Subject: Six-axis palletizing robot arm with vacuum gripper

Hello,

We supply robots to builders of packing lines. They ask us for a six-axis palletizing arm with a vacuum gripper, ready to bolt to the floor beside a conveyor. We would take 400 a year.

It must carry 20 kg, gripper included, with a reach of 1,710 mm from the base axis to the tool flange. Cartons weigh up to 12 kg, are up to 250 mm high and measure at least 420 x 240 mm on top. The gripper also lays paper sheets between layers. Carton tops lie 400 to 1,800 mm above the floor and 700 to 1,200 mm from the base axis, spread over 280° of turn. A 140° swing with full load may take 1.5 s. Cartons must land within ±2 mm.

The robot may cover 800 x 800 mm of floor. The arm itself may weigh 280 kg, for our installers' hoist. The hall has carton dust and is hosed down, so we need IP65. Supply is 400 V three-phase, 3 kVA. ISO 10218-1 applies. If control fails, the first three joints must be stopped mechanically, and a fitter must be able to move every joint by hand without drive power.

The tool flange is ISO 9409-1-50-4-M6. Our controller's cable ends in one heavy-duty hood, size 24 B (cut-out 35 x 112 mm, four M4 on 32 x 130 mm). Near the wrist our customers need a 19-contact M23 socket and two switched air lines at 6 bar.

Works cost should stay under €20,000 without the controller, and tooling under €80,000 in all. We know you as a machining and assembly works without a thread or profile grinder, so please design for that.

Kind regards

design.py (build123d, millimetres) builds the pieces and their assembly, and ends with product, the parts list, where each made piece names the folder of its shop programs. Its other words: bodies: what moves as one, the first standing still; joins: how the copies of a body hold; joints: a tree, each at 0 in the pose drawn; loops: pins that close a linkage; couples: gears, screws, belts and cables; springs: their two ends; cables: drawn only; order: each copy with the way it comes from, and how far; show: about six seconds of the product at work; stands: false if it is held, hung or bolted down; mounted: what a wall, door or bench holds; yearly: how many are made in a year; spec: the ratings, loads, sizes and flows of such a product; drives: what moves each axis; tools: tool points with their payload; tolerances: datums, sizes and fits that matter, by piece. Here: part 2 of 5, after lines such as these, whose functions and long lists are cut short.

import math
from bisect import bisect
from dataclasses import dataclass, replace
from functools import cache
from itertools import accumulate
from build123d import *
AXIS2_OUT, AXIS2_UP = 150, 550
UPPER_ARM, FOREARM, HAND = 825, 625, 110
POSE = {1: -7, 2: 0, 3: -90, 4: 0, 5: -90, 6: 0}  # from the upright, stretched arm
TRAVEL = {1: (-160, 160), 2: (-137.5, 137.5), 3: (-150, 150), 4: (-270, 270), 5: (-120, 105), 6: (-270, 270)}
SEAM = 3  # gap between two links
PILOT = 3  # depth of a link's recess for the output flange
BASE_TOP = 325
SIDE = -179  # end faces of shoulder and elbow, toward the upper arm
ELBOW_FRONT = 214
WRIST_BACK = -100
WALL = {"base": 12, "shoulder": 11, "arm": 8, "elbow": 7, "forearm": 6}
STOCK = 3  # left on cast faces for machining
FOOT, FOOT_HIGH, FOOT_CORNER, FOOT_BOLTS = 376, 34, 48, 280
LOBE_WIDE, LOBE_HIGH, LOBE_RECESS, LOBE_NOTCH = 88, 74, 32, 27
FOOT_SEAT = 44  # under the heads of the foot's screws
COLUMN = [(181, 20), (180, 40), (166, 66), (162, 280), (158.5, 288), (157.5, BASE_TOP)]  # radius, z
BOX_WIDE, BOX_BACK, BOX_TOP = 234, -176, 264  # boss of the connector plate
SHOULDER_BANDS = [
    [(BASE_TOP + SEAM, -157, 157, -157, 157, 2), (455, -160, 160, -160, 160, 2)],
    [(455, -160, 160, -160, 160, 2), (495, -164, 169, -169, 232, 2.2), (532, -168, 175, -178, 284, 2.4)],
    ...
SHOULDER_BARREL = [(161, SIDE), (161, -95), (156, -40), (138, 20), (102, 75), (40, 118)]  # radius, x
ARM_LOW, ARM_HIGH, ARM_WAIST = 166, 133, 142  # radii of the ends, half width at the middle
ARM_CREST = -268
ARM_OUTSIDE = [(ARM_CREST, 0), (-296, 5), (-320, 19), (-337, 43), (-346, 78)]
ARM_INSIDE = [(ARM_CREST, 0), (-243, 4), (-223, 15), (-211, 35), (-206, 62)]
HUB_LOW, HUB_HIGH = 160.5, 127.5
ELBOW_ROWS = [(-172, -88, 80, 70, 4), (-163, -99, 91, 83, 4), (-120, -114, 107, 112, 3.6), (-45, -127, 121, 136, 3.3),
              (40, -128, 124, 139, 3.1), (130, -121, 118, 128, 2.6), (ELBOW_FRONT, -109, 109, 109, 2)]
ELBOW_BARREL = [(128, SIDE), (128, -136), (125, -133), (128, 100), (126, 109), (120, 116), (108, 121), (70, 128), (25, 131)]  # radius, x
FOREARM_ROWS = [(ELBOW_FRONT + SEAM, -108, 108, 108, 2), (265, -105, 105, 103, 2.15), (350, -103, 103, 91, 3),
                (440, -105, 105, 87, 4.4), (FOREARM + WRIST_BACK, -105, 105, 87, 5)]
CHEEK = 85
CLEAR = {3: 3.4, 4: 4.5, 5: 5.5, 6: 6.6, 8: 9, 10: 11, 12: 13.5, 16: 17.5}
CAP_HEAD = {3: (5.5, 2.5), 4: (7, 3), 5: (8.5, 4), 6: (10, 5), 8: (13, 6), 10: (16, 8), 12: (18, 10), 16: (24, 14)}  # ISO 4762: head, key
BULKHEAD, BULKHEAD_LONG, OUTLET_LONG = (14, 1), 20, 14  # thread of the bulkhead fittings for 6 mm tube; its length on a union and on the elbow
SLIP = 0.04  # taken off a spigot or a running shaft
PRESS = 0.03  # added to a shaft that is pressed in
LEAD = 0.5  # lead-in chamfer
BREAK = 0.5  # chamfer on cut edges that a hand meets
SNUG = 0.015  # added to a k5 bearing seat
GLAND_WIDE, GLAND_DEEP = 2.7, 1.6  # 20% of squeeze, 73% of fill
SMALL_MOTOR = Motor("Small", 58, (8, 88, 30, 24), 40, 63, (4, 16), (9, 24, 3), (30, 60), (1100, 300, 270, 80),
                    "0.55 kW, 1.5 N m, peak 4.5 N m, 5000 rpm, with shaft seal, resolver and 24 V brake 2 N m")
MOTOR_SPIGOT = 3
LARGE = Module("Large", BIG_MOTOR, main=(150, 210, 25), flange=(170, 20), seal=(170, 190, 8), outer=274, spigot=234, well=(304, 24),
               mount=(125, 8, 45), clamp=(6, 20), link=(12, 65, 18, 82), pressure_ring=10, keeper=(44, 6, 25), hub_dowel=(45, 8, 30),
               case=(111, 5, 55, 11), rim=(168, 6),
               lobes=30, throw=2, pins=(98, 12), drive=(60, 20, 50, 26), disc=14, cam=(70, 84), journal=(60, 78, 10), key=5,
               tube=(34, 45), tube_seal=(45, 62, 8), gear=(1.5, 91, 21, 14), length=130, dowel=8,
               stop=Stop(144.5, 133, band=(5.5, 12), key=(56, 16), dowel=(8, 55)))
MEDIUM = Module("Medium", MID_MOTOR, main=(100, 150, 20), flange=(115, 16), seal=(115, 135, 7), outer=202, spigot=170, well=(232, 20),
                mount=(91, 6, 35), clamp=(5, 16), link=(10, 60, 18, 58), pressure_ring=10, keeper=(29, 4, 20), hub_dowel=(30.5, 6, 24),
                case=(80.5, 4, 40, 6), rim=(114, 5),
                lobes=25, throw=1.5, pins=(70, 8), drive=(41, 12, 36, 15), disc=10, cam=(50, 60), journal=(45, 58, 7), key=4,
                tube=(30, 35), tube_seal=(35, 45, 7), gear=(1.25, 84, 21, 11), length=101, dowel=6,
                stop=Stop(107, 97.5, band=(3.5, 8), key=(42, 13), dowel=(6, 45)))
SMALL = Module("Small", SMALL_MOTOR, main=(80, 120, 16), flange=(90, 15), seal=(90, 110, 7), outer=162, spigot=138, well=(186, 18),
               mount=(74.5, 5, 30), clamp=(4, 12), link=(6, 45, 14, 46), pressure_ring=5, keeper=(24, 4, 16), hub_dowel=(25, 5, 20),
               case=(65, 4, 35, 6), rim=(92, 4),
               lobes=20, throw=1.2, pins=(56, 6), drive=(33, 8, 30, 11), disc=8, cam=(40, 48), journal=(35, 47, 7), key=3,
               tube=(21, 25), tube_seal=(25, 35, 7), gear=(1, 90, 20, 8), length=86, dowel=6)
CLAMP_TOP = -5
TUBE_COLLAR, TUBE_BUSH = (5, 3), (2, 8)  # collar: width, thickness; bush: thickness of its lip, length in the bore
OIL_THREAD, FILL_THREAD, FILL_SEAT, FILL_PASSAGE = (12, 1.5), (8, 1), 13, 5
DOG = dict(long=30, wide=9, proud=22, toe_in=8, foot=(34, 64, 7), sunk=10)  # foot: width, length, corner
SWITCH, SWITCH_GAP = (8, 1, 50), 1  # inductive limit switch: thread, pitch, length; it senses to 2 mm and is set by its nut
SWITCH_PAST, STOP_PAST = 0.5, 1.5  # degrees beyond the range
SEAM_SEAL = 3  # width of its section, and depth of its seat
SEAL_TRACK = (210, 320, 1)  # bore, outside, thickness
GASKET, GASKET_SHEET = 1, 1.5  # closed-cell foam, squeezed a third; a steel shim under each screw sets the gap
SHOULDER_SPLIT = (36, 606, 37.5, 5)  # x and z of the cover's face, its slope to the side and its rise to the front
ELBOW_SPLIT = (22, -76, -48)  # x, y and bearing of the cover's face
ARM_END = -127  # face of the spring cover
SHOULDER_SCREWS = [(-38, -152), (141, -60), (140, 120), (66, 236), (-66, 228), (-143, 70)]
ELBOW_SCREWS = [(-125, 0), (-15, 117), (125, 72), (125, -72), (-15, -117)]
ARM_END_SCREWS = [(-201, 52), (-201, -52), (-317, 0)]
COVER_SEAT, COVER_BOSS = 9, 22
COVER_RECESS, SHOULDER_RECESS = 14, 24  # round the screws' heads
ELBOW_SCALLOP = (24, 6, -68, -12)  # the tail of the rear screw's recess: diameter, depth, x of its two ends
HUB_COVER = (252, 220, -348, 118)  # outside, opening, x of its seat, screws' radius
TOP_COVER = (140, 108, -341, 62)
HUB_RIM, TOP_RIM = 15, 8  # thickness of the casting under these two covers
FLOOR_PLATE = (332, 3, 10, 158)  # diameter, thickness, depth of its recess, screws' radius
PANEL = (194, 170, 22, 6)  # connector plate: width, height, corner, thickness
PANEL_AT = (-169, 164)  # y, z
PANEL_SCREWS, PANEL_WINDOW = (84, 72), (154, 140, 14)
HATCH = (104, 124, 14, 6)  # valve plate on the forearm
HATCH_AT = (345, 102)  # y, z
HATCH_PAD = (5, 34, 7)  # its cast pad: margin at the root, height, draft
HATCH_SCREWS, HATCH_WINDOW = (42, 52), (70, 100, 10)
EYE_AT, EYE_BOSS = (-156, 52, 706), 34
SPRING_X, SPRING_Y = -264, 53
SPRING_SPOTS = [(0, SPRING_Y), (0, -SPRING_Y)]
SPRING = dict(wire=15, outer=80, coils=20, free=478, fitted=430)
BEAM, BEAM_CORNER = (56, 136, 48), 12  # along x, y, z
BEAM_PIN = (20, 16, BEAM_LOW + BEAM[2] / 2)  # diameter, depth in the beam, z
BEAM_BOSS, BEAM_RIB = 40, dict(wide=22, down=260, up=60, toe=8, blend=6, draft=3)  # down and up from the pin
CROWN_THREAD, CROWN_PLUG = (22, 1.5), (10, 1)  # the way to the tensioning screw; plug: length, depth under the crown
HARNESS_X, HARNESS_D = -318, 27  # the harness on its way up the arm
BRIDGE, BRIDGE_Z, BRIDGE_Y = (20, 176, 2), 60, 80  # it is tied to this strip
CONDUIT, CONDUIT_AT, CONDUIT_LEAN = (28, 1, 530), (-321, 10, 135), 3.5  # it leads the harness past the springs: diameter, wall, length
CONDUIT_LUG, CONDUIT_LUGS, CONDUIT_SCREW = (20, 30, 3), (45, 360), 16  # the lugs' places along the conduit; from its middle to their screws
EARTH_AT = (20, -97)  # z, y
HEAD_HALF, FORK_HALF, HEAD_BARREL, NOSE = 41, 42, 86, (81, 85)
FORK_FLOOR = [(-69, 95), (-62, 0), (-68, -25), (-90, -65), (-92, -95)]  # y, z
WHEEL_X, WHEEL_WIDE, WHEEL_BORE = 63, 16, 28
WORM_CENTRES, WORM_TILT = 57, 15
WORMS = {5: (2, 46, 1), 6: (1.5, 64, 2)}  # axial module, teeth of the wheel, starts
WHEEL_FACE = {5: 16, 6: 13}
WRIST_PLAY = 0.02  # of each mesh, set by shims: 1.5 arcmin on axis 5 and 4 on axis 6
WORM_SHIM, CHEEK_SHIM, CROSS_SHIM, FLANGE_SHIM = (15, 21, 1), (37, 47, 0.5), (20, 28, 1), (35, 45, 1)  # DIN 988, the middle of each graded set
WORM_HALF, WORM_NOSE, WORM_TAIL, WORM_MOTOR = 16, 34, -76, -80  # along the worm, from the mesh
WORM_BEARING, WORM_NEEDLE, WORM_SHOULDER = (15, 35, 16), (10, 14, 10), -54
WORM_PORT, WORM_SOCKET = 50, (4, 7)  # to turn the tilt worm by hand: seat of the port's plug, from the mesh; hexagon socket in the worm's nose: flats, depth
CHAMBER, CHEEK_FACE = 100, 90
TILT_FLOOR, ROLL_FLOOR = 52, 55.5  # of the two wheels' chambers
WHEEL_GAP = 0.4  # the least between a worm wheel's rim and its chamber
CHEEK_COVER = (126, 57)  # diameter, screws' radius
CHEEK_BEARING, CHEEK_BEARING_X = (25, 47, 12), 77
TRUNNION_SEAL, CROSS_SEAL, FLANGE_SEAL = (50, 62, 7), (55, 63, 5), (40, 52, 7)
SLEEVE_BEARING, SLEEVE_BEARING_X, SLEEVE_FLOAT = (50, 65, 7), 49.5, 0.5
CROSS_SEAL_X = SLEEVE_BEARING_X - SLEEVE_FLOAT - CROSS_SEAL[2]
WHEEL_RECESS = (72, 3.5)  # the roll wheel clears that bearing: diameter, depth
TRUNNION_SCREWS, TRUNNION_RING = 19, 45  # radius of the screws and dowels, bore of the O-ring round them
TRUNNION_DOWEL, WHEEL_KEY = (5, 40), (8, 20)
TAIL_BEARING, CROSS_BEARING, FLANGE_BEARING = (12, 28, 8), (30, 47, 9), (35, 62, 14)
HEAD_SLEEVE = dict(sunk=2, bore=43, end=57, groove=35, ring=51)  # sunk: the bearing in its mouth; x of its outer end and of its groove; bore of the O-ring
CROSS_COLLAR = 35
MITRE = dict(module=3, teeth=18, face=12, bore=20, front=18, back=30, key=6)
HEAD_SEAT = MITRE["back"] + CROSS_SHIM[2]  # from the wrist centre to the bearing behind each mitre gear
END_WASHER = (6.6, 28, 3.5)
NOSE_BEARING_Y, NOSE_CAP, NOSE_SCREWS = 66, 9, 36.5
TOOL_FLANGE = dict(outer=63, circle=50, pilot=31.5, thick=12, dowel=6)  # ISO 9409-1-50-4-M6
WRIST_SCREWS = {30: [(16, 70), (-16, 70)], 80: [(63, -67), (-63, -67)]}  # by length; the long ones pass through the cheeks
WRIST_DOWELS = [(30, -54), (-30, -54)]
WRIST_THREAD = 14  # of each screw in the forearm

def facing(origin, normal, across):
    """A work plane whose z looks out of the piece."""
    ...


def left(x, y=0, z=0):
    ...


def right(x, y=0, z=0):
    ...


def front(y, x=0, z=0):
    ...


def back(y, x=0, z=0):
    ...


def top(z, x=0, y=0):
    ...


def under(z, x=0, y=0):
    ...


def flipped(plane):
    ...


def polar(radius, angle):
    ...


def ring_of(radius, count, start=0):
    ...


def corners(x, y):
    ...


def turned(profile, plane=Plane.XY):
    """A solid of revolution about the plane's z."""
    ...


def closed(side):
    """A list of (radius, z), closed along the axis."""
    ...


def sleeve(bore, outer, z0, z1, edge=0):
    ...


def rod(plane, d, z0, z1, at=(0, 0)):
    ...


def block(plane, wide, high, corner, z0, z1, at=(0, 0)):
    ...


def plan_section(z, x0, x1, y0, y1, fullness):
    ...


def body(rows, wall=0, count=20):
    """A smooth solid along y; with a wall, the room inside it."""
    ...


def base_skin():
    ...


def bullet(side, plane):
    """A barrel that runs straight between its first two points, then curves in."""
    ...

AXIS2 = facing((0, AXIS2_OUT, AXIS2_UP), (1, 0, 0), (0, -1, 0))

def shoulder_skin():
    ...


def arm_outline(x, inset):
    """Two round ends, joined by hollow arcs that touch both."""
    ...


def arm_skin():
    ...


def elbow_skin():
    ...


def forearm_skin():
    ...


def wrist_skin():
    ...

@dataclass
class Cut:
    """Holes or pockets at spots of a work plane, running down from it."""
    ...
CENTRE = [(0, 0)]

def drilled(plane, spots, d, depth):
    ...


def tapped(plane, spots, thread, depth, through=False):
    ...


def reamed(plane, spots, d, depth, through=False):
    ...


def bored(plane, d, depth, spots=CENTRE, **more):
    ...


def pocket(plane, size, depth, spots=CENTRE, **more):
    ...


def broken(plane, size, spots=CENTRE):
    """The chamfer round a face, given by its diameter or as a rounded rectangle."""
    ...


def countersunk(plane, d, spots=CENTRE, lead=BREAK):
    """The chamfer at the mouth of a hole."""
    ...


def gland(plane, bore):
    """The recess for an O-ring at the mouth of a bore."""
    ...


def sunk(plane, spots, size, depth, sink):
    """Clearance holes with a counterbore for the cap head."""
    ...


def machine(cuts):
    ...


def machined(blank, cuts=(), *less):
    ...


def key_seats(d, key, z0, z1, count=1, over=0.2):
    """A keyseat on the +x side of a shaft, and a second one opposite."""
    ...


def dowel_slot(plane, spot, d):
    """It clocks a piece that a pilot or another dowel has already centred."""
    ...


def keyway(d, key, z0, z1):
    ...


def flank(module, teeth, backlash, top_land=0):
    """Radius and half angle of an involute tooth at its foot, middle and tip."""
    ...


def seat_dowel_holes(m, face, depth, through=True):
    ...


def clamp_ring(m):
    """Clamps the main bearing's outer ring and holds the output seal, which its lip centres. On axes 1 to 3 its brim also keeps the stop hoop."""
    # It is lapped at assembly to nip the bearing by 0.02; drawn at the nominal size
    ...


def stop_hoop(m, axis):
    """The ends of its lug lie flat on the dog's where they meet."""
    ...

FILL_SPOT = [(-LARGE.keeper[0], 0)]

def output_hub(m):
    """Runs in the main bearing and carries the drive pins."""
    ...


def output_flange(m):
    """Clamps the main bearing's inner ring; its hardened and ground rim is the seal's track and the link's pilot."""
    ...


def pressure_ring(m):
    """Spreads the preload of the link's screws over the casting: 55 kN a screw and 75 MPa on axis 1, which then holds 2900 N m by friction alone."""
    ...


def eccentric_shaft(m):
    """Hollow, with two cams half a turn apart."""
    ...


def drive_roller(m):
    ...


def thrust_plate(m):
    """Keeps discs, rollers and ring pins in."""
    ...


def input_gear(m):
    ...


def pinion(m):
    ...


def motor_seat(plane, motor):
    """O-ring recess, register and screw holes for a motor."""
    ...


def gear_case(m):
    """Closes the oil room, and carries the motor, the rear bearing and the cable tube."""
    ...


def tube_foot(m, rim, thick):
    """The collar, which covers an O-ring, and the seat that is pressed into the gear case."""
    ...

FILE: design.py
def tube_profile(m):
    return [*tube_foot(m, m.tube[1] / 2 + TUBE_COLLAR[0], TUBE_COLLAR[1]), (m.tube[1] / 2, 0, LEAD), (m.tube[0] / 2, 0, 0.8)]


def cable_tube(m):
    return turned(tube_profile(m))


def make_large_clamp_ring():
    return clamp_ring(LARGE)


def make_base_stop_hoop():
    return stop_hoop(LARGE, 1)


def make_shoulder_stop_hoop():
    return stop_hoop(LARGE, 2)


def make_large_output_hub():
    return output_hub(LARGE)


def make_large_output_flange():
    return output_flange(LARGE)


def make_large_pressure_ring():
    return pressure_ring(LARGE)


def make_large_eccentric_shaft():
    return eccentric_shaft(LARGE)


def make_large_drive_roller():
    return drive_roller(LARGE)


def make_large_thrust_plate():
    return thrust_plate(LARGE)


def make_large_input_gear():
    return input_gear(LARGE)


def make_large_pinion():
    return pinion(LARGE)


def make_large_gear_case():
    return gear_case(LARGE)


def make_large_cable_tube():
    return cable_tube(LARGE)


def make_medium_clamp_ring():
    return clamp_ring(MEDIUM)


def make_elbow_stop_hoop():
    return stop_hoop(MEDIUM, 3)


def make_medium_output_hub():
    return output_hub(MEDIUM)


def make_medium_output_flange():
    return output_flange(MEDIUM)


def make_medium_pressure_ring():
    return pressure_ring(MEDIUM)


def make_medium_eccentric_shaft():
    return eccentric_shaft(MEDIUM)


def make_medium_drive_roller():
    return drive_roller(MEDIUM)


def make_medium_thrust_plate():
    return thrust_plate(MEDIUM)


def make_medium_input_gear():
    return input_gear(MEDIUM)


def make_medium_pinion():
    return pinion(MEDIUM)


def make_medium_gear_case():
    return gear_case(MEDIUM)


def make_medium_cable_tube():
    return cable_tube(MEDIUM)


def make_small_clamp_ring():
    return clamp_ring(SMALL)


def make_small_output_hub():
    return output_hub(SMALL)


def make_small_output_flange():
    return output_flange(SMALL)


def make_small_pressure_ring():
    return pressure_ring(SMALL)


def make_small_eccentric_shaft():
    return eccentric_shaft(SMALL)


def make_small_drive_roller():
    return drive_roller(SMALL)


def make_small_thrust_plate():
    return thrust_plate(SMALL)


def make_small_input_gear():
    return input_gear(SMALL)


def make_small_pinion():
    return pinion(SMALL)


def make_small_gear_case():
    return gear_case(SMALL)


def make_small_cable_tube():
    return cable_tube(SMALL)


LARGE_MAKERS = (make_large_clamp_ring, make_large_output_hub, make_large_output_flange, make_large_eccentric_shaft, make_large_drive_roller,
                make_large_thrust_plate, make_large_input_gear, make_large_pinion, make_large_gear_case, make_large_cable_tube)
MEDIUM_MAKERS = (make_medium_clamp_ring, make_medium_output_hub, make_medium_output_flange, make_medium_eccentric_shaft, make_medium_drive_roller,
                 make_medium_thrust_plate, make_medium_input_gear, make_medium_pinion, make_medium_gear_case, make_medium_cable_tube)
SMALL_MAKERS = (make_small_clamp_ring, make_small_output_hub, make_small_output_flange, make_small_eccentric_shaft, make_small_drive_roller,
                make_small_thrust_plate, make_small_input_gear, make_small_pinion, make_small_gear_case, make_small_cable_tube)
HOOP_MAKERS = {1: make_base_stop_hoop, 2: make_shoulder_stop_hoop, 3: make_elbow_stop_hoop}


def module_seat(plane, m, axis):
    """What a casting gets for the module whose output face is that plane."""
    face, seat = plane.offset(-SEAM - PILOT), plane.offset(m.z_seat)
    cuts = [bored(face, m.well[0], -m.z_seat - SEAM - PILOT, cored=m.spigot - 2 * STOCK),
            bored(seat, m.spigot, m.well[1], through=True, cored=m.spigot - 2 * STOCK, lead=LEAD),
            tapped(seat, m.mount_spots, m.mount[1], 2 * m.mount[1] + 0.5)]
    cuts.append(bored(face, m.well[0] + 4, SEAM_SEAL + track_thickness(axis), cored=m.well[0]))
    if m.stop:
        cuts += seat_dowel_holes(m, seat, m.stop.dowel[1] + m.z_seat - CLAMP_TOP + 1, through=False)
    if axis <= 2:
        cuts.append(tapped(seat, switch_spots(m, axis), SWITCH[:2], m.well[1], through=True))
    return cuts


def track_thickness(axis):
    return SEAL_TRACK[2] if axis == 2 else 0


def switch_spots(m, axis):
    """The dog's end comes over a switch just before it meets the lug."""
    turn = TRAVEL[axis][1] + SWITCH_PAST + math.degrees(DOG["long"] / 2 / m.stop.radius)
    return [polar(m.stop.radius, way * turn) for way in (1, -1)]


# The dog's foot is let into the link, flush with its face, and reaches inward from under the nose.
DOG_HIGH = DOG["sunk"] + DOG["proud"]
DOG_FOOT_AT = ((DOG["wide"] - DOG["foot"][0]) / 2 + 0.5, 0)
DOG_SCREWS = [(DOG_FOOT_AT[0] + x, y) for x, y in corners(9, 24)]
DOG_SINK = 6.5


def dog_foot():
    wide, long, corner = DOG["foot"]
    with BuildSketch() as outline:
        with Locations(DOG_FOOT_AT):
            RectangleRounded(wide - 2 * SLIP, long - 2 * SLIP, corner)
    return outline.sketch


def dog_nose():
    x, y, lean = DOG["wide"] / 2, DOG["long"] / 2, DOG["wide"] / 2 * math.tan(math.radians(DOG["toe_in"]))
    with BuildSketch() as outline:
        Polygon((x, y + lean), (-x, y - lean), (-x, lean - y), (x, -y - lean), align=None)
        fillet(outline.vertices(), 0.4)
    return outline.sketch


def dog_cuts():
    return sunk(top(DOG["sunk"]), DOG_SCREWS, 6, DOG["sunk"], DOG_SINK)


def make_stop_dog():
    with BuildPart() as dog:
        extrude(dog_foot(), DOG["sunk"])
        extrude(dog_nose(), DOG_HIGH)
        machine(dog_cuts())
    return dog.part


def make_seal_track():
    """One unbroken face for the seam seal of axis 2, across the joint between upper arm and spring cover."""
    wide, long, corner = DOG["foot"]
    window = pocket(top(SEAL_TRACK[2], LARGE.stop.radius), (wide + 0.5, long + 0.5, corner), SEAL_TRACK[2], [DOG_FOOT_AT], through=True)
    return machined(turned(sleeve(*SEAL_TRACK[:2], 0, SEAL_TRACK[2])), [window])


def seat_stock(plane, m):
    """The ring of metal that a module is screwed to."""
    return rod(plane, m.well[0] + 60, m.z_seat - m.well[1], 0)


def seat_core(plane, m):
    """The cored way through that ring, with a notch that lets the motor pass."""
    low, wide = m.z_seat - m.well[1] - 2, m.well[0] - 2 * STOCK
    with BuildPart() as core:
        add(block(plane, m.well[0], m.motor.square + 8, 0, low, m.z_seat + 5, (m.well[0] / 2, 0)))
        add(rod(plane, wide + STOCK, low, 0), mode=Mode.INTERSECT)
        add(turned(closed([(m.spigot / 2 - STOCK, low), (m.spigot / 2 - STOCK, m.z_seat + STOCK), (wide / 2, m.z_seat + STOCK), (wide / 2, 0)]), plane))
    return core.part


def link_seat(plane, m, axis):
    """What a link gets where it is screwed to the output face of a module."""
    size, _, thick, hole = m.link
    seat = flipped(plane)
    cuts = [bored(seat.offset(PILOT), m.flange[0] + 3 * SLIP, PILOT, cored=hole - 2 * STOCK, lead=LEAD),
            bored(seat, hole, thick + 2, through=True, cored=hole - 2 * STOCK),
            Cut("back", seat.offset(-thick), CENTRE, 2 * m.drive[0] + CAP_HEAD[size][0] + 2, 5, cored=hole),
            drilled(seat, m.link_spots, CLEAR[size], thick),
            dowel_slot(seat, (m.drive[0], 0), m.dowel)]
    if axis <= 3:
        dog = Plane(plane.location * dog_place(m, axis))
        cuts += [pocket(dog.offset(DOG["sunk"]), DOG["foot"], DOG["sunk"], [DOG_FOOT_AT]), tapped(dog, DOG_SCREWS, 6, 14, through=True)]
    if axis == 1:
        cuts.insert(0, bored(seat, FILL_SEAT + 1, thick + 3, FILL_SPOT, through=True, over=PILOT))
    return cuts


def dog_place(m, axis):
    """The floor of the dog's pocket, from the output face; the dog stands over the motor at the middle of the range."""
    return Rot(0, 0, POSE[3] if axis == 3 else 0) * under(DOG["sunk"] - PILOT, m.stop.radius).location


def link_floor(plane, m, radius):
    """The link's end wall, thick under the screws."""
    thick, inner = m.link[2] + 2, m.flange[0] / 2
    return turned(closed([(radius, -PILOT - 5), (radius, thick - 4), (inner + 16, thick - 4), (inner, thick)]), plane)


# ---------------------------------------------------------------- Castings
# Output faces of the four modules, each in the frame of the casting that holds it, and in that of the link that it drives.
OUT = SIDE - SEAM - PILOT
JOINT1 = facing((0, 0, BASE_TOP + SEAM + PILOT), (0, 0, 1), (0, 1, 0))
JOINT2 = facing((OUT, AXIS2_OUT, AXIS2_UP), (-1, 0, 0), (0, -1, 0))
JOINT2_ARM = facing((OUT, 0, 0), (-1, 0, 0), (0, -1, 0))
JOINT3 = JOINT2_ARM
JOINT3_ARM = facing((OUT, 0, UPPER_ARM), (-1, 0, 0), (0, -1, 0))
JOINT4 = facing((0, ELBOW_FRONT + SEAM + PILOT, 0), (0, 1, 0), (0, 0, 1))
PANEL_SEAT = back(PANEL_AT[0], z=PANEL_AT[1])
HATCH_SEAT = top(HATCH_AT[1], y=HATCH_AT[0])
SHOULDER_FACE = Plane(Pos(SHOULDER_SPLIT[0], 0, SHOULDER_SPLIT[1]) * Rot(0, SHOULDER_SPLIT[2], 0) * Rot(SHOULDER_SPLIT[3], 0, 0))
ELBOW_FACE = facing((*ELBOW_SPLIT[:2], 0), (*polar(1, ELBOW_SPLIT[2]), 0), (*polar(1, ELBOW_SPLIT[2] + 90), 0))
ARM_END_FACE = under(ARM_END)


def beyond(plane, start=0):
    return block(plane, 2400, 2400, 0, start, 1500)


def bosses(plane, spots, recess=COVER_RECESS):
    """Screw bosses that run through a cover's face, bevelled at their inner ends."""
    r = COVER_BOSS / 2
    return [plane.location * Pos(*spot) * turned(closed([(r - 6, -26), (r - 1, -21), (recess / 2 + 4, 5), (recess / 2 + 6, 70)])) for spot in spots]


def cover_cuts(spots, recess=COVER_RECESS):
    """In the cover's own frame, with its face at z = 0."""
    return [bored(top(COVER_SEAT), recess, 0, spots, over=55), drilled(top(COVER_SEAT), spots, CLEAR[6], COVER_SEAT)]


def cover_blank(shell, plane):
    with BuildPart() as blank:
        add(plane.offset(GASKET).location.inverse() * shell)
        add(beyond(under(0)), mode=Mode.SUBTRACT)
    return blank.part


def shim_holes(spots, size):
    return drilled(top(GASKET_SHEET), spots, 2 * size, GASKET_SHEET)


def gasket(shell, plane, spots):
    rim = max(cover_blank(shell, plane).faces().filter_by(Plane.XY).group_by(Axis.Z)[0], key=lambda f: f.area)
    with BuildPart() as sheet:
        extrude(rim, GASKET_SHEET, dir=(0, 0, 1))
        machine([shim_holes(spots, 6)])
    return sheet.part


@cache
def base_room():
    inside = COLUMN[3][0] - WALL["base"]
    with BuildPart() as room:
        add(rod(Plane.XY, 2 * inside, -STOCK - 1, JOINT1.origin.Z + LARGE.z_seat - LARGE.well[1]))
        add(block(PANEL_SEAT, PANEL[0] - 36, PANEL[1] - 26, 16, -90, -9))
        add(block(PANEL_SEAT, BOX_WIDE - 32, PANEL[1], 16, -90, -19))
        add(seat_core(JOINT1, LARGE))
    return room.part


def base_cuts():
    wide, high, corner, _ = PANEL
    diameter, _, deep, radius = FLOOR_PLATE
    bolts = corners(FOOT_BOLTS / 2, FOOT_BOLTS / 2)
    return [bored(under(0), diameter + 2, deep, cored=296), tapped(under(deep), ring_of(radius, 6), 5, 10),
            drilled(under(0), bolts, CLEAR[16], FOOT_SEAT + 1),
            *module_seat(JOINT1, LARGE, 1),
            bored(top(LOBE_HIGH), LOBE_RECESS, LOBE_HIGH - FOOT_SEAT, bolts), countersunk(top(LOBE_HIGH), LOBE_RECESS, bolts, 2 * BREAK),
            broken(top(BASE_TOP), 2 * COLUMN[-1][0]),
            pocket(PANEL_SEAT, (wide + 2, high + 2, corner + 1), 0, over=6),
            pocket(PANEL_SEAT, PANEL_WINDOW, 10, through=True),
            tapped(PANEL_SEAT, corners(*PANEL_SCREWS), 5, 12)]


def make_base():
    with BuildPart() as base:
        add(base_skin())
        add(base_room(), mode=Mode.SUBTRACT)
        machine(base_cuts())
    return base.part


@cache
def shoulder_outside():
    with BuildPart() as outside:
        add(shoulder_skin())
        add(turned(closed([(EYE_BOSS / 2 + 3, -70), (EYE_BOSS / 2, 0)]), top(EYE_AT[2], *EYE_AT[:2])))
    return outside.part


@cache
def shoulder_room():
    wall = WALL["shoulder"]
    drop = {455: -5, 495: -8, 532: -6, 650: 4, 680: 8, 702: 10, 716: wall}  # keeps the wall even where the skin slopes
    with BuildPart() as room:
        for band in SHOULDER_BANDS:
            add(Solid.make_loft([plan_section(z - drop.get(z, 0), x0 + wall, x1 - wall, y0 + wall, y1 - wall, n) for z, x0, x1, y0, y1, n in band]))
        add(bullet([(r - wall, x - max(x, 0) / 16) for r, x in SHOULDER_BARREL], AXIS2))
        add(rod(JOINT2, 2 * SHOULDER_BARREL[0][0] + 4, LARGE.z_seat - LARGE.well[1], 0), mode=Mode.SUBTRACT)
        add(link_floor(JOINT1, LARGE, 170), mode=Mode.SUBTRACT)
        add(bosses(SHOULDER_FACE, SHOULDER_SCREWS, SHOULDER_RECESS), mode=Mode.SUBTRACT)
        add(seat_core(JOINT2, LARGE))
        add(rod(JOINT1, LARGE.link[3] - 2 * STOCK, -PILOT - STOCK - 1, 30))
    return room.part


@cache
def shoulder_shell():
    return machined(shoulder_outside(), (), shoulder_room())


def shoulder_cuts():
    return [*link_seat(JOINT1, LARGE, 1), *module_seat(JOINT2, LARGE, 2),
            tapped(top(EYE_AT[2]), [EYE_AT[:2]], 12, 23), tapped(SHOULDER_FACE, SHOULDER_SCREWS, 6, 12),
            broken(under(BASE_TOP + SEAM), 2 * SHOULDER_BANDS[0][0][2]), broken(JOINT2.offset(-SEAM - PILOT), 2 * SHOULDER_BARREL[0][0]),
            broken(top(EYE_AT[2]), EYE_BOSS, [EYE_AT[:2]])]


def make_shoulder():
    return machined(shoulder_shell(), shoulder_cuts(), beyond(SHOULDER_FACE))


def at_recess(shape):
    """Whether an edge or face of the shoulder cover belongs to the rim of a screw's recess."""
    return any(all(v.Z > COVER_SEAT / 2 and math.dist((v.X, v.Y), spot) < SHOULDER_RECESS / 2 + 2 for v in shape.vertices()) for spot in SHOULDER_SCREWS)


def make_shoulder_cover():
    with BuildPart() as cover:
        add(cover_blank(shoulder_shell(), SHOULDER_FACE))
        machine(cover_cuts(SHOULDER_SCREWS, SHOULDER_RECESS))
        fillet([edge for edge in cover.edges().filter_by(GeomType.BSPLINE) if at_recess(edge)], BREAK)
    return cover.part


def make_shoulder_gasket():
    return gasket(shoulder_shell(), SHOULDER_FACE, SHOULDER_SCREWS)


@cache
def arm_outside():
    diameter, _, x, _ = HUB_COVER
    with BuildPart() as outside:
        add(arm_skin())
        add(turned(closed([(diameter / 2 + 4, -25), (diameter / 2, 0)]), left(x)))
    return outside.part


# Three lugs behind the hub cover's rim are faced with its bore
LUG_FACE = left(HUB_COVER[2] + 16.5)
BRIDGE_SCREWS = [(BRIDGE_Z, BRIDGE_Y), (BRIDGE_Z, -BRIDGE_Y)]


BEAM_PIN_SEATS = [left(ARM_OUTSIDE[-1][0], z=BEAM_PIN[2]), right(ARM_INSIDE[-1][0], z=BEAM_PIN[2])]


def beam_anchor(seat):
    """The boss of a beam pin, on a rib that spreads its moment along the wall; both are blended into the wall.

    With 9.65 kN on each pin, at the end of the range, rib and wall see 60 MPa at most, and the pins tilt by 0.003 in their bushes."""
    wall, (wide, down, up, toe, blend, draft) = flipped(seat.offset(-WALL["arm"])), BEAM_RIB.values()
    high, middle, r = abs(wall.origin.X - SPRING_X) - BEAM[0] / 2 - 1.5, ((up - down) / 2, 0), BEAM_BOSS / 2
    with BuildPart() as anchor:
        with BuildSketch(), Locations(middle):
            SlotOverall(down + up, wide)
        extrude(amount=high, taper=draft)
        with BuildSketch(Plane.XZ):
            Polygon((-down, 0), (up, 0), (up, toe), (r + 12, high - 1), (-r - 12, high - 1), (-down, toe), align=None)
        extrude(amount=wide, both=True, mode=Mode.INTERSECT)
        with BuildSketch():
            Circle(r)
        extrude(amount=high, taper=draft)
        fillet([edge for edge in anchor.edges(Select.NEW) if edge.bounding_box().size.Z > high / 2], blend + 2)
        with BuildSketch():  # the wall under them, which the rib carries on into the hub of axis 3
            Circle(r + blend + 4)
            with Locations(middle):
                SlotOverall(down + up + 2 * blend + 2, wide + 2 * blend + 2)
        extrude(amount=-14)
        fillet([edge for face in anchor.faces().filter_by(Plane.XY) for wire in face.inner_wires() for edge in wire.edges()], blend)
    return wall.location * anchor.part


@cache
def arm_room():
    wall = WALL["arm"]
    with BuildPart() as room:
        for half in (ARM_OUTSIDE, ARM_INSIDE):
            share = 1 - wall / abs(half[-1][0] - ARM_CREST)
            add(Solid.make_loft([arm_outline(ARM_CREST + (x - ARM_CREST) * share, inset + wall * (1 - inset / half[-1][1] / 2)) for x, inset in half]))
        for plane, m, hub, (_, opening, x, screws), rim in ((JOINT2_ARM, LARGE, HUB_LOW, HUB_COVER, HUB_RIM), (JOINT3_ARM, MEDIUM, HUB_HIGH, TOP_COVER, TOP_RIM)):
            add(rod(plane, 2 * (hub - wall), 5, OUT - ARM_CREST - 6))
            add(link_floor(plane, m, hub), mode=Mode.SUBTRACT)
            add(rod(plane, 2 * screws + 16, OUT - x - rim, 200), mode=Mode.SUBTRACT)
            add(rod(plane, m.link[3] - 2 * STOCK, -PILOT - STOCK - 1, 30))
            add(rod(plane, opening - 2 * STOCK, 90, OUT - HUB_COVER[2] + STOCK + 1))
        add([beam_anchor(seat) for seat in BEAM_PIN_SEATS], mode=Mode.SUBTRACT)
        add([rod(ARM_END_FACE, SPRING["outer"] + 6, -30, GASKET / 2, (SPRING_X, y)) for _, y in SPRING_SPOTS])  # the springs pass the rim here
        for z, y in [*BRIDGE_SCREWS, EARTH_AT]:
            lug = Plane(LUG_FACE.location * Pos(z, y) * Rot(0, 0, math.degrees(math.atan2(y, z))))
            add(block(lug, 28, 15, 7, -9, 3, (6.5, 0)), mode=Mode.SUBTRACT)
        add(bosses(ARM_END_FACE, ARM_END_SCREWS[:2]), mode=Mode.SUBTRACT)
        add(block(ARM_END_FACE, 40, COVER_BOSS, 6, -16, 60, (ARM_END_SCREWS[2][0] - 11, 0)), mode=Mode.SUBTRACT)
    return room.part


@cache
def arm_shell():
    return machined(arm_outside(), (), arm_room())


CROWN = top(UPPER_ARM + ARM_HIGH, SPRING_X)
CONDUIT_PLACE = Pos(*CONDUIT_AT) * Rot(-CONDUIT_LEAN, 0, 0)
CONDUIT_SEATS = [CONDUIT_PLACE * left(-CONDUIT[0] / 2, CONDUIT_SCREW, z).location for z in CONDUIT_LUGS]  # on each lug's screw, looking at the wall
# Spot faces for the clips of the outer air line.
ARM_CLIPS = [back(-156.5, -240, 40), back(-124.5, -236, UPPER_ARM)]
ELBOW_CLIPS = [facing((-58, 10, 133), (0, 0, 1), (0, -1, 0)), top(133, 55, 25)]
AIR_OUTLET = Plane(Rot(35, 0, 0) * back(-ARM_LOW, ARM_CREST).location)


def clip_seat(plane):
    return [bored(plane, 14, 0, over=8), tapped(plane, CENTRE, 4, 9, through=True)]

def arm_cuts():
    hub, cap = left(HUB_COVER[2]), left(TOP_COVER[2], z=UPPER_ARM)
    return [*link_seat(JOINT2_ARM, LARGE, 2), *link_seat(JOINT3_ARM, MEDIUM, 3),
            bored(hub, HUB_COVER[1], 16, through=True, cored=HUB_COVER[1] - 2 * STOCK), tapped(hub, ring_of(HUB_COVER[3], 4, 45), 5, 10),
            bored(cap, TOP_COVER[0] + 1, 0, over=7, cored=TOP_COVER[1] - 2 * STOCK),
            bored(cap, TOP_COVER[1], 16, through=True, cored=TOP_COVER[1] - 2 * STOCK), tapped(cap, ring_of(TOP_COVER[3], 3), 4, 9, through=True),
            gland(hub, HUB_COVER[1]), gland(cap, TOP_COVER[1]), tapped(LUG_FACE, [*BRIDGE_SCREWS, EARTH_AT], 5, 9, through=True),
            *[bored(seat, BEAM_PIN[0], abs(seat.origin.X - SPRING_X) - BEAM[0] / 2 - 1, through=True, lead=LEAD) for seat in BEAM_PIN_SEATS],
            tapped(ARM_END_FACE, ARM_END_SCREWS, 6, 11.5), *[cut for plane in ARM_CLIPS for cut in clip_seat(plane)],
            drilled(left(ARM_OUTSIDE[-1][0]), [(seat.position.Z, seat.position.Y) for seat in CONDUIT_SEATS], CLEAR[6], WALL["arm"] + 1),
            tapped(AIR_OUTLET, CENTRE, BULKHEAD, 10, through=True), tapped(CROWN, CENTRE, CROWN_THREAD, 12, through=True),
            countersunk(CROWN, CROWN_THREAD[0], lead=CROWN_THREAD[1]), countersunk(left(ARM_OUTSIDE[-1][0], z=UPPER_ARM), TOP_COVER[0] + 1),
            broken(hub, HUB_COVER[0]), broken(right(SIDE - SEAM), 2 * HUB_LOW), broken(right(SIDE - SEAM, z=UPPER_ARM), 2 * HUB_HIGH)]


def make_upper_arm():
    return machined(arm_shell(), arm_cuts(), beyond(ARM_END_FACE))


def make_spring_cover():
    return machined(cover_blank(arm_shell(), ARM_END_FACE), cover_cuts(ARM_END_SCREWS))


def make_spring_cover_gasket():
    return gasket(arm_shell(), ARM_END_FACE, ARM_END_SCREWS)


def make_harness_bridge():
    face = top(BRIDGE[2])
    return machined(block(Plane.XY, *BRIDGE[:2], 8, 0, BRIDGE[2], (BRIDGE_Z, 0)),
                    [drilled(face, BRIDGE_SCREWS, CLEAR[5], BRIDGE[2]),
                     pocket(face, (10, 6, 1), BRIDGE[2], [(BRIDGE_Z, way * (HARNESS_D / 2 + 2.9)) for way in (1, -1)], through=True)])


def make_harness_conduit():
    return turned(sleeve(CONDUIT[0] - 2 * CONDUIT[1], CONDUIT[0], 0, CONDUIT[2]))


def conduit_lug_cuts():
    return [tapped(top(CONDUIT_LUG[2]), CENTRE, 6, CONDUIT_LUG[2], through=True)]


def make_conduit_lug():
    wide, long, thick = CONDUIT_LUG
    return machined(block(Plane.XY, wide, long, 4, 0, thick, (0, 8 - long / 2)), conduit_lug_cuts())


def hub_cover_profile():
    r, bore = HUB_COVER[0] / 2, (HUB_COVER[1] - 0.2) / 2
    crown = [(r * k / 8, 20 - 11 * (k / 8) ** 2) for k in range(7, -1, -1)]
    return [(0, 9), (bore - 30, 9), (bore - 5, 4), (bore - 5, -5), (bore, -5, LEAD), (bore, 0), (r, 0), (r, 9, 2), *crown]


def hub_cover_cuts():
    return sunk(top(13), ring_of(HUB_COVER[3], 4, 45), 5, 13, 9)


def make_hub_cover():
    return machined(turned(hub_cover_profile()), hub_cover_cuts())


def top_cover_profile():
    r, bore = TOP_COVER[0] / 2, (TOP_COVER[1] - 0.2) / 2
    return closed([(bore, -4, LEAD), (bore, 0), (r, 0), (r, 4), (r - 4, 7), (r - 30, 8)])


def top_cover_cuts():
    return sunk(top(8), ring_of(TOP_COVER[3], 3), 4, 8, 5)


def make_top_cover():
    return machined(turned(top_cover_profile()), top_cover_cuts())


@cache
def elbow_room():
    wall = WALL["elbow"]
    rows = [(y + wall * (k < 2), *rest) for k, (y, *rest) in enumerate(ELBOW_ROWS)]
    with BuildPart() as room:
        add(body(rows, wall, count=28))
        add(turned(closed([(ELBOW_BARREL[2][0] - wall, SIDE), *[(r - wall, x - wall) for r, x in ELBOW_BARREL[3:]]]), right(0)))
        add(bosses(ELBOW_FACE, ELBOW_SCREWS), mode=Mode.SUBTRACT)
        for plane, m in ((JOINT3, MEDIUM), (JOINT4, SMALL)):
            add(seat_stock(plane, m), mode=Mode.SUBTRACT)
            add(seat_core(plane, m))
    return room.part


@cache
def elbow_shell():
    return machined(elbow_skin(), (), elbow_room())


def elbow_cuts():
    return [*module_seat(JOINT3, MEDIUM, 3), *module_seat(JOINT4, SMALL, 4), tapped(ELBOW_FACE, ELBOW_SCREWS, 6, 12),
            *[cut for plane in ELBOW_CLIPS for cut in clip_seat(plane)],
            broken(left(SIDE), 2 * ELBOW_BARREL[0][0]), broken(front(ELBOW_FRONT), 2 * ELBOW_ROWS[-1][2])]


def make_elbow():
    return machined(elbow_shell(), elbow_cuts(), beyond(ELBOW_FACE))


def scalloped(solid, wall=0):
    """The rear screw's recess runs out in a cast tail; with a wall, its swelling on the inside."""
    d, deep, start, end = ELBOW_SCALLOP
    run = Vector(end - start, -deep)
    return machined(solid, (), rod(facing((start, ELBOW_ROWS[0][0] + deep - d / 2, 0), run, (0, 0, 1)), d + 2 * wall, -wall, run.length))


def make_elbow_cover():
    shell = machined(scalloped(elbow_skin()), (), scalloped(elbow_room(), WALL["elbow"] - 1))
    return machined(cover_blank(shell, ELBOW_FACE), cover_cuts(ELBOW_SCREWS))


def make_elbow_gasket():
    return gasket(elbow_shell(), ELBOW_FACE, ELBOW_SCREWS)


FOREARM_END = front(FOREARM + WRIST_BACK)


def hatch_pad(height):
    """Width, length and corner of the pad, so far above its root."""
    margin = HATCH_PAD[0] - height * math.tan(math.radians(HATCH_PAD[2]))
    return HATCH[0] + 2 * margin, HATCH[1] + 2 * margin, HATCH[2] + margin


@cache
def forearm_outside(stock=0):
    with BuildPart() as outside:
        add(forearm_skin())
        with BuildSketch(HATCH_SEAT.offset(-HATCH_PAD[1])):
            RectangleRounded(*hatch_pad(0))
        extrude(amount=HATCH_PAD[1] + stock, taper=HATCH_PAD[2])
    return outside.part


@cache
def forearm_room():
    with BuildPart() as room:
        add(body(FOREARM_ROWS, WALL["forearm"], count=12))
        add(link_floor(JOINT4, SMALL, 120), mode=Mode.SUBTRACT)
        add(beyond(FOREARM_END, -20), mode=Mode.SUBTRACT)
        add(block(HATCH_SEAT, HATCH[0] + 4, HATCH[1] + 4, HATCH[2], -22, 10), mode=Mode.SUBTRACT)
        add(block(HATCH_SEAT, *HATCH_WINDOW, -40, STOCK + 1))
        add(rod(JOINT4, SMALL.link[3] - 2 * STOCK, -PILOT - STOCK - 1, 30))
        with BuildSketch(FOREARM_END.offset(-24)) as window:  # the wrist's motors pass here
            with Locations((0, 13)):
                RectangleRounded(190, 104, 12)
            with Locations((0, 72)):
                RectangleRounded(58, 32, 8, mode=Mode.SUBTRACT)
        extrude(amount=25 + STOCK)
    return room.part


def forearm_cuts():
    return [*link_seat(JOINT4, SMALL, 4), tapped(FOREARM_END, sum(WRIST_SCREWS.values(), []), 8, 20, through=True),
            reamed(FOREARM_END, WRIST_DOWELS[:1], 6, 7), dowel_slot(FOREARM_END, WRIST_DOWELS[1], 6),
            tapped(HATCH_SEAT, corners(*HATCH_SCREWS), 5, 12),
            broken(back(ELBOW_FRONT + SEAM), 2 * FOREARM_ROWS[0][2]), broken(HATCH_SEAT, hatch_pad(HATCH_PAD[1]))]


def make_forearm():
    with BuildPart() as forearm:
        add(forearm_outside())
        add(forearm_room(), mode=Mode.SUBTRACT)
        machine(forearm_cuts())
    return forearm.part


# ---------------------------------------------------------------- Wrist
def worm_plane(x, along=0):
    """On a worm's axis: z runs from the motor to the mesh, x points to the wheel."""
    way, down = Vector(0, *polar(1, WORM_TILT)), Vector(0, *polar(1, WORM_TILT - 90))
    return facing(Vector(x, 0, 0) - down * WORM_CENTRES + way * along, way, down)


def fork_gap():
    with BuildPart() as gap:
        with BuildSketch(Plane.YZ):
            with BuildLine():
                Polyline(*FORK_FLOOR, (CHEEK + 20, FORK_FLOOR[-1][1]), (CHEEK + 20, FORK_FLOOR[0][1]), close=True)
            make_face()
        extrude(amount=FORK_HALF + 5, both=True)
        with BuildSketch(Plane.XZ):
            with BuildLine():
                side = [(FORK_HALF + 2, -100), (FORK_HALF, 0), (FORK_HALF + 2, 100)]
                Polyline(*side, *[(-x, -z) for x, z in side], close=True)
            make_face()
        extrude(amount=150, both=True, mode=Mode.INTERSECT)
    return gap.part


@cache
def wrist_outside():
    return machined(wrist_skin(), (), fork_gap())


def wrist_rooms():
    return [rod(side, CHAMBER - 2 * STOCK, floor + 2, 108) for side, floor in ((left(0), TILT_FLOOR), (right(0), ROLL_FLOOR))]


def wrist_screw_seat(long):
    return front(WRIST_BACK + long - WRIST_THREAD)


def wrist_cuts():
    cuts = []
    for side, x, floor, seal, seal_end in ((left(0), -WHEEL_X, TILT_FLOOR, TRUNNION_SEAL, TILT_FLOOR),
                                           (right(0), WHEEL_X, ROLL_FLOOR, CROSS_SEAL, CROSS_SEAL_X + CROSS_SEAL[2])):
        face, mouth, motor = side.offset(CHEEK_FACE), side.offset(seal_end), flipped(worm_plane(x, WORM_MOTOR))
        room = WORM_NOSE - WORM_NEEDLE[2] - WORM_MOTOR
        bearing_seat = [bored(side.offset(floor), SLEEVE_BEARING[1], floor - seal_end, cored=seal[1] - 6, lead=LEAD)] if x > 0 else []
        cuts += [bored(face, CHEEK_COVER[0] + 1, 0, over=16, cored=CHAMBER - 2 * STOCK),
                 bored(face, CHAMBER, CHEEK_FACE - floor, fit=True), gland(face, CHAMBER),
                 bored(side.offset(floor), seal[1] - 6, floor - FORK_HALF, through=True), *bearing_seat,
                 bored(mouth, seal[1], seal[2], cored=seal[1] - 6, over=floor - seal_end, lead=LEAD),
                 tapped(face, ring_of(CHEEK_COVER[1], 6, 15 if x > 0 else -15), 4, 8),
                 pocket(motor, (SMALL_MOTOR.square + 2, SMALL_MOTOR.square + 2, 6), 0, over=20),
                 bored(motor, WORM_BEARING[1], WORM_SHOULDER - WORM_MOTOR, fit=True), *motor_seat(motor, SMALL_MOTOR),
                 bored(motor, 29, room), reamed(motor.offset(-room), CENTRE, WORM_NEEDLE[1], WORM_NEEDLE[2])]
    for (long, spots), metal in zip(WRIST_SCREWS.items(), (20, 96)):
        cuts += [bored(wrist_screw_seat(long), 14, 0, spots, over=metal), drilled(back(WRIST_BACK), spots, CLEAR[8], long - WRIST_THREAD)]
    access = worm_plane(-WHEEL_X, WORM_PORT)  # it opens into the end of the needle bearing's bore
    cuts += [bored(access, FILL_SEAT, 0, over=20), tapped(access, CENTRE, FILL_THREAD, WORM_PORT - WORM_NOSE - 1, through=True)]
    return [reamed(back(WRIST_BACK), WRIST_DOWELS, 6, 6), *cuts]


def make_wrist_housing():
    return machined(wrist_outside(), wrist_cuts())


def cheek_cover_profile():
    """Along axis 5, from the wrist centre. Its spigot is a light press fit, which holds the worm's centre distance; a puller takes the oil port's thread."""
    seat, floor, r, spigot = CHEEK_BEARING[1] / 2, CHEEK_BEARING_X + CHEEK_BEARING[2] + CHEEK_SHIM[2], CHEEK_COVER[0] / 2, (CHAMBER + PRESS) / 2
    return [(0, floor + 1.5), (seat - 4, floor + 1.5), (seat - 4, floor), (seat, floor), (seat, CHEEK_BEARING_X + 1, LEAD),
            (seat + 6, CHEEK_BEARING_X + 1, LEAD), (seat + 6, CHEEK_FACE - 6), (spigot, CHEEK_FACE - 6, LEAD), (spigot, CHEEK_FACE),
            (r, CHEEK_FACE), (r, CHEEK_FACE + 6), (r - 3, CHEEK_FACE + 9), (r - 14, CHEEK_FACE + 9), (24, CHEEK_FACE + 13), (0, CHEEK_FACE + 13)]


def cheek_cover_cuts():
    return [*sunk(top(CHEEK_FACE + 9), ring_of(CHEEK_COVER[1], 6), 4, 9, 4), tapped(top(CHEEK_FACE + 13), CENTRE, OIL_THREAD, 12.5, through=True)]


def make_cheek_cover():
    return machined(turned(cheek_cover_profile()), cheek_cover_cuts())


def worm_radius(axis):
    module, teeth, _ = WORMS[axis]
    return WORM_CENTRES - module * teeth / 2


WORM_NECK = (12.5, 12)  # run-out of the thread


def worm_profile(axis):
    tip, neck, seat, nose = worm_radius(axis) + WORMS[axis][0], WORM_NECK[0] / 2, WORM_BEARING[0] / 2, WORM_NEEDLE[0] / 2
    collar, bore, floor = WORM_SHOULDER + WORM_SHIM[2], SMALL_MOTOR.shaft[0] / 2, WORM_MOTOR + SMALL_MOTOR.shaft[1] + 2
    return [(0, floor), (bore, floor), (bore, WORM_TAIL), (seat, WORM_TAIL, LEAD), (seat, collar), (10, collar), (10, -WORM_HALF - WORM_NECK[1]),
            (neck, -WORM_HALF - WORM_NECK[1]), (neck, -WORM_HALF), (tip, -WORM_HALF), (tip, WORM_HALF, 1.5), (nose, WORM_HALF),
            (nose, WORM_NOSE - 1, LEAD), (0, WORM_NOSE - 1)]


def groove_half(axis, radius):
    """Half the width of the worm's groove at a radius."""
    return math.pi * WORMS[axis][0] / 4 + (radius - worm_radius(axis)) * math.tan(math.radians(20))


def worm(axis):
    """Right-handed, with straight flanks at 20 degrees; the motor's keyed shaft enters its tail."""
    # It is a duplex worm: its thread thickens by 0.02 a millimetre, so its shim sets the play. Drawn with the thickness at the mesh
    module, _, starts = WORMS[axis]
    r, pitch = worm_radius(axis), math.pi * module
    side = [(x, groove_half(axis, x) + WRIST_PLAY / 2) for x in (r - 1.2 * module, r + 1.2 * module)]
    groove = Face(Wire.make_polygon([(x, 0, -z) for x, z in side] + [(x, 0, z) for x, z in side[::-1]]))
    turn = Solid.sweep(groove, Wire([Edge.make_helix(pitch * starts, pitch * starts, r)]), is_frenet=True)
    count, (bore, long, key) = math.ceil(WORM_HALF / pitch + 0.45), SMALL_MOTOR.shaft
    with BuildPart() as shaft:
        add(turned(worm_profile(axis)), rotation=(0, 0, 90))
        for k in range(-count - starts + 1, count):
            add(Pos(0, 0, k * pitch) * turn, mode=Mode.SUBTRACT)
        add(keyway(bore, key, WORM_TAIL, WORM_MOTOR + long), mode=Mode.SUBTRACT)
        if axis == 5:  # this worm can lock itself, so a fitter turns it by key
            add(hexagon(WORM_SOCKET[0], WORM_NOSE - 1 - WORM_SOCKET[1], WORM_NOSE - 1), mode=Mode.SUBTRACT)
    return shaft.part


def wheel_gap(axis, z):
    """The gap after the wheel's first tooth, at z from the middle plane: what a hob of the worm's shape sweeps as both turn."""
    module, teeth, starts = WORMS[axis]
    pitch, hob = module * teeth / 2, worm_radius(axis) + 1.2 * module
    root, tip = WORM_CENTRES - math.sqrt(hob ** 2 - z ** 2), pitch + 1.6 * module

    def flank_point(radius, way):
        reach, turns = math.degrees(math.acos(root / radius)), []
        for k in range(-60, 61):
            x, y = polar(radius, reach * k / 60)
            thread = module * starts / 2 * math.atan2(z, WORM_CENTRES - x) + way * groove_half(axis, math.hypot(z, WORM_CENTRES - x))
            turns.append(reach * k / 60 - math.degrees((y - thread) / pitch))
        return Vector(*polar(radius, min(turns) if way > 0 else max(turns) + 360 / teeth), z)
    radii = [root + (tip - root) * (k / 8) ** 2 for k in range(9)]
    a, b = ([flank_point(radius, way) for radius in radii] for way in (1, -1))
    flanks = [Edge.make_spline(side, parameters=list(range(len(side)))) for side in (a, b[::-1])]
    return Wire([flanks[0], Edge.make_line(a[-1], b[-1]), flanks[1], Edge.make_line(b[0], a[0])])


def wheel_profile(axis):
    module, teeth, _ = WORMS[axis]
    tip = min(module * (teeth / 2 + 1.4), CHAMBER / 2 - WHEEL_GAP)
    face, half, bore = WHEEL_FACE[axis] / 2, WHEEL_WIDE / 2, WHEEL_BORE / 2
    if axis == 5:
        return [(bore, -half, LEAD), (tip, -half), (tip, half), (bore, half)]
    hub, boss, rim, web = CHEEK_BEARING_X - WHEEL_X, HEAD_SLEEVE["bore"] / 2 - 1, WHEEL_RECESS[0] / 2, WHEEL_RECESS[1] - half
    return [(bore, -half, LEAD), (boss, -half), (boss, web), (rim - 2, web), (rim, -face), (tip, -face), (tip, face),
            (25, face), (22, hub - 1), (16.5, hub - 1), (16.5, hub), (bore, hub)]


WHEEL_SCREWS, WHEEL_DOWELS = ring_of(TRUNNION_SCREWS, 6), ring_of(TRUNNION_SCREWS, 3, 30)


def wheel_holes(face, thick):
    """Three dowels carry the torque of axis 5 from the wheel to the head: 2.8 kN each at the peak."""
    return [drilled(face, WHEEL_SCREWS, CLEAR[5], thick), reamed(face, WHEEL_DOWELS, TRUNNION_DOWEL[0], thick, through=True)]


def worm_wheel(axis):
    """Throated, so that it meets the worm along a line: 265 MPa on axis 5 at rated torque, and 405 at the peak."""
    module, teeth, _ = WORMS[axis]
    gap = Solid.make_loft([wheel_gap(axis, (WHEEL_FACE[axis] / 2 + 0.1) * k / 4) for k in range(-4, 5)])
    with BuildPart() as wheel:
        add(turned(wheel_profile(axis)))
        Torus(WORM_CENTRES, worm_radius(axis) - module, mode=Mode.SUBTRACT)
        with PolarLocations(0, teeth):
            add(gap, mode=Mode.SUBTRACT)
        if axis == 5:
            machine(wheel_holes(top(WHEEL_WIDE / 2), WHEEL_WIDE))
        else:
            with PolarLocations(0, 2):
                add(keyway(WHEEL_BORE, WHEEL_KEY[0], -WHEEL_WIDE, WHEEL_WIDE), mode=Mode.SUBTRACT)
    return wheel.part


def worm_spacer_profile():
    return sleeve(29, WORM_BEARING[1] - 0.1, 0, WORM_SHOULDER - WORM_BEARING[2] - WORM_MOTOR - MOTOR_SPIGOT, 0.3)


def make_worm_spacer():
    # It is faced at assembly, so that the motor's spigot just nips the bearing; drawn at the nominal size
    return turned(worm_spacer_profile())


TAIL_X = 4 - HEAD_HALF


def trunnion_profile():
    r, pilot, wheel, end = TRUNNION_SEAL[0] / 2, (TAIL_BEARING[1] - SLIP) / 2, WHEEL_X - WHEEL_WIDE / 2, CHEEK_BEARING_X + CHEEK_BEARING[2]
    seat, stub = (WHEEL_BORE - SLIP) / 2, CHEEK_BEARING[0] / 2
    return [(0, HEAD_HALF - 2), (11, HEAD_HALF - 2), (11, -TAIL_X), (pilot, -TAIL_X, LEAD), (pilot, HEAD_HALF),
            (TRUNNION_RING / 2, HEAD_HALF), (TRUNNION_RING / 2, HEAD_HALF + GLAND_DEEP), (r, HEAD_HALF + GLAND_DEEP, LEAD),
            (r, wheel, LEAD), (seat, wheel), (seat, CHEEK_BEARING_X, 0.3), (stub, CHEEK_BEARING_X), (stub, end, LEAD), (0, end)]


def trunnion_cuts():
    return wheel_holes(top(WHEEL_X - WHEEL_WIDE / 2), WHEEL_X - WHEEL_WIDE / 2 - HEAD_HALF)


def make_trunnion():
    """Joins the tilt wheel to the head."""
    return machined(turned(trunnion_profile()), trunnion_cuts())


CROSS_BEARING_X = HEAD_SEAT + HEAD_SLEEVE["sunk"]
SLEEVE_SEAT, SLEEVE_JOURNAL, SLEEVE_BORE = CROSS_SEAL[0] + 2 * PRESS, SLEEVE_BEARING[0] + SNUG, CROSS_BEARING[1] - SNUG
SLEEVE_GROOVE = (CROSS_SEAL[0] - 2 * GLAND_DEEP, HEAD_SLEEVE["groove"], HEAD_SLEEVE["groove"] + GLAND_WIDE)  # diameter, from, to


def head_sleeve_profile():
    seat, track, journal, bore, passage = (d / 2 for d in (SLEEVE_SEAT, CROSS_SEAL[0], SLEEVE_JOURNAL, SLEEVE_BORE, HEAD_SLEEVE["bore"]))
    end, floor = HEAD_SLEEVE["end"], CROSS_BEARING_X + CROSS_BEARING[2]
    return [(bore, HEAD_SEAT, LEAD), (seat, HEAD_SEAT, 0.3), (seat, HEAD_HALF), (track, HEAD_HALF), (track, SLEEVE_BEARING_X, 0.8),
            (journal, SLEEVE_BEARING_X), (journal, end, LEAD), (passage, end), (passage, floor), (bore, floor)]


def make_head_sleeve():
    """Pressed into the head on an O-ring, it seats the cross shaft's bearing, bridges the fork's gap and runs in the housing's seal and bearing."""
    return machined(turned(head_sleeve_profile()), (), turned(sleeve(SLEEVE_GROOVE[0], SLEEVE_SEAT + 1, *SLEEVE_GROOVE[1:])))


def cross_shaft_profile():
    steps = [(TAIL_BEARING[0], TAIL_X), (16, TAIL_X + TAIL_BEARING[2]), (MITRE["bore"] + PRESS, MITRE["front"] - 1), (CROSS_BEARING[0], HEAD_SEAT),
             (CROSS_COLLAR, CROSS_BEARING_X + CROSS_BEARING[2] + 0.5), (WHEEL_BORE + PRESS, WHEEL_X - WHEEL_WIDE / 2),
             (CHEEK_BEARING[0], CHEEK_BEARING_X), (0, CHEEK_BEARING_X + CHEEK_BEARING[2])]
    return stepped(steps)


def stepped(steps):
    """A shaft from (diameter, where it begins), with its outer corners broken."""
    profile, before = [], 0
    for d, z in steps:
        profile += [(before / 2, z), (d / 2, z, 0.3)] if d > before else [(before / 2, z, 0.3), (d / 2, z)]
        before = d
    return profile


def mitre_key_seats():
    """The press fit alone holds 100 N m; two square-ended keys back it, with 76 MPa at rated torque."""
    key = MITRE["key"]
    return key_seats(MITRE["bore"], key, MITRE["front"] - key / 2, MITRE["back"] + key / 2, 2, over=8)


def cross_shaft_cuts():
    return [*mitre_key_seats(), *key_seats(WHEEL_BORE, WHEEL_KEY[0], CHEEK_BEARING_X - 1 - WHEEL_KEY[1], CHEEK_BEARING_X - 1, 2)]


def make_cross_shaft():
    """Takes the roll wheel's turn to the bevel pair in the head."""
    return machined(turned(cross_shaft_profile()), cross_shaft_cuts())


def mitre_point(share, height, across=0):
    """A point of a mitre gear's tooth: share of the cone distance, and height over the pitch cone at the heel."""
    pitch, lift = MITRE["module"] * MITRE["teeth"] / 2, height / math.sqrt(2)
    return Vector(pitch + lift, across, pitch - lift) * share


MITRE_TOE = 1 - MITRE["face"] * math.sqrt(2) / (MITRE["module"] * MITRE["teeth"])
MITRE_TIP, MITRE_ROOT = 0.8 * MITRE["module"], -MITRE["module"]  # stub teeth


def mitre_profile():
    toe, heel = [(p.X, p.Z) for p in (mitre_point(MITRE_TOE, MITRE_TIP), mitre_point(1, MITRE_TIP))]
    bore = MITRE["bore"] / 2
    return [(bore, MITRE["front"]), (sum(toe) - MITRE["front"], MITRE["front"]), toe, heel, (sum(heel) - MITRE["back"], MITRE["back"]), (bore, MITRE["back"], LEAD)]


def mitre_gap():
    """Height and half width of the gap between two teeth at the heel, from its root outward."""
    module, teeth = MITRE["module"], MITRE["teeth"] * math.sqrt(2)
    side = [polar(r, 180 / teeth - a) for r, a in flank(module, teeth, WRIST_PLAY / 2)]
    return [(MITRE_ROOT, side[0][1]), *[(x - module * teeth / 2, y) for x, y in side]]


def make_bevel_gear():
    """Case-hardened: 930 MPa on the flanks at rated torque, and 1430 at the peak."""
    sections = []
    for share in (MITRE_TOE - 0.08, 1.1):
        a, b = ([mitre_point(share, h, way * w) for h, w in mitre_gap()] for way in (1, -1))
        sections.append(Wire([Edge.make_line(b[0], a[0]), Edge.make_line(*a[:2]), Edge.make_three_point_arc(*a[1:]),
                              Edge.make_line(a[3], b[3]), Edge.make_three_point_arc(*b[:0:-1]), Edge.make_line(b[1], b[0])]))
    gap = Solid.make_loft(sections, ruled=True)
    with BuildPart() as gear:
        add(turned(mitre_profile()))
        with PolarLocations(0, MITRE["teeth"], 180 / MITRE["teeth"]):
            add(gap, mode=Mode.SUBTRACT)
        with PolarLocations(0, 2):
            add(keyway(MITRE["bore"], MITRE["key"], MITRE["front"] - 4, MITRE["back"]), mode=Mode.SUBTRACT)
    return gear.part


def tool_flange_profile():
    """Along axis 6, from the wrist centre."""
    plate, pilot = HAND - TOOL_FLANGE["thick"], TOOL_FLANGE["pilot"] / 2
    steps = [(MITRE["bore"] + PRESS, MITRE["front"] + 0.5), (FLANGE_BEARING[0], MITRE["back"] + 0.3),
             (FLANGE_SEAL[0], NOSE_BEARING_Y + FLANGE_BEARING[2]), (TOOL_FLANGE["outer"], plate)]
    return [*stepped(steps), (TOOL_FLANGE["outer"] / 2, HAND, LEAD), (pilot, HAND, LEAD), (pilot, HAND - 6), (0, HAND - 6)]


TOOL_SCREWS, TOOL_DOWEL = ring_of(TOOL_FLANGE["circle"] / 2, 4, 45), [(TOOL_FLANGE["circle"] / 2, 0)]


def tool_flange_cuts():
    return [tapped(top(HAND), TOOL_SCREWS, 6, TOOL_FLANGE["thick"], through=True), reamed(top(HAND), TOOL_DOWEL, TOOL_FLANGE["dowel"], 7),
            tapped(under(MITRE["front"] + 0.5), CENTRE, 6, 16), *mitre_key_seats()]


def make_tool_flange():
    return machined(turned(tool_flange_profile()), tool_flange_cuts())


def end_washer_profile():
    """Thick enough to take the end screw's 10 kN across the gear's bore."""
    return sleeve(*END_WASHER[:2], -END_WASHER[2], 0)


def make_end_washer():
    return turned(end_washer_profile())


def nose_spacer_profile():
    return sleeve(FLANGE_BEARING[1] - 7, FLANGE_BEARING[1] - 0.1, HEAD_SEAT + FLANGE_BEARING[2], NOSE_BEARING_Y, 0.3)


def make_nose_spacer():
    return turned(nose_spacer_profile())


def flange_spacer_profile():
    """It sets the pair's preload, so that the end screw can be drawn up tight."""
    return sleeve(FLANGE_BEARING[0] + 0.1, FLANGE_BEARING[0] + 7, HEAD_SEAT + FLANGE_BEARING[2], NOSE_BEARING_Y, 0.3)


def make_flange_spacer():
    return turned(flange_spacer_profile())
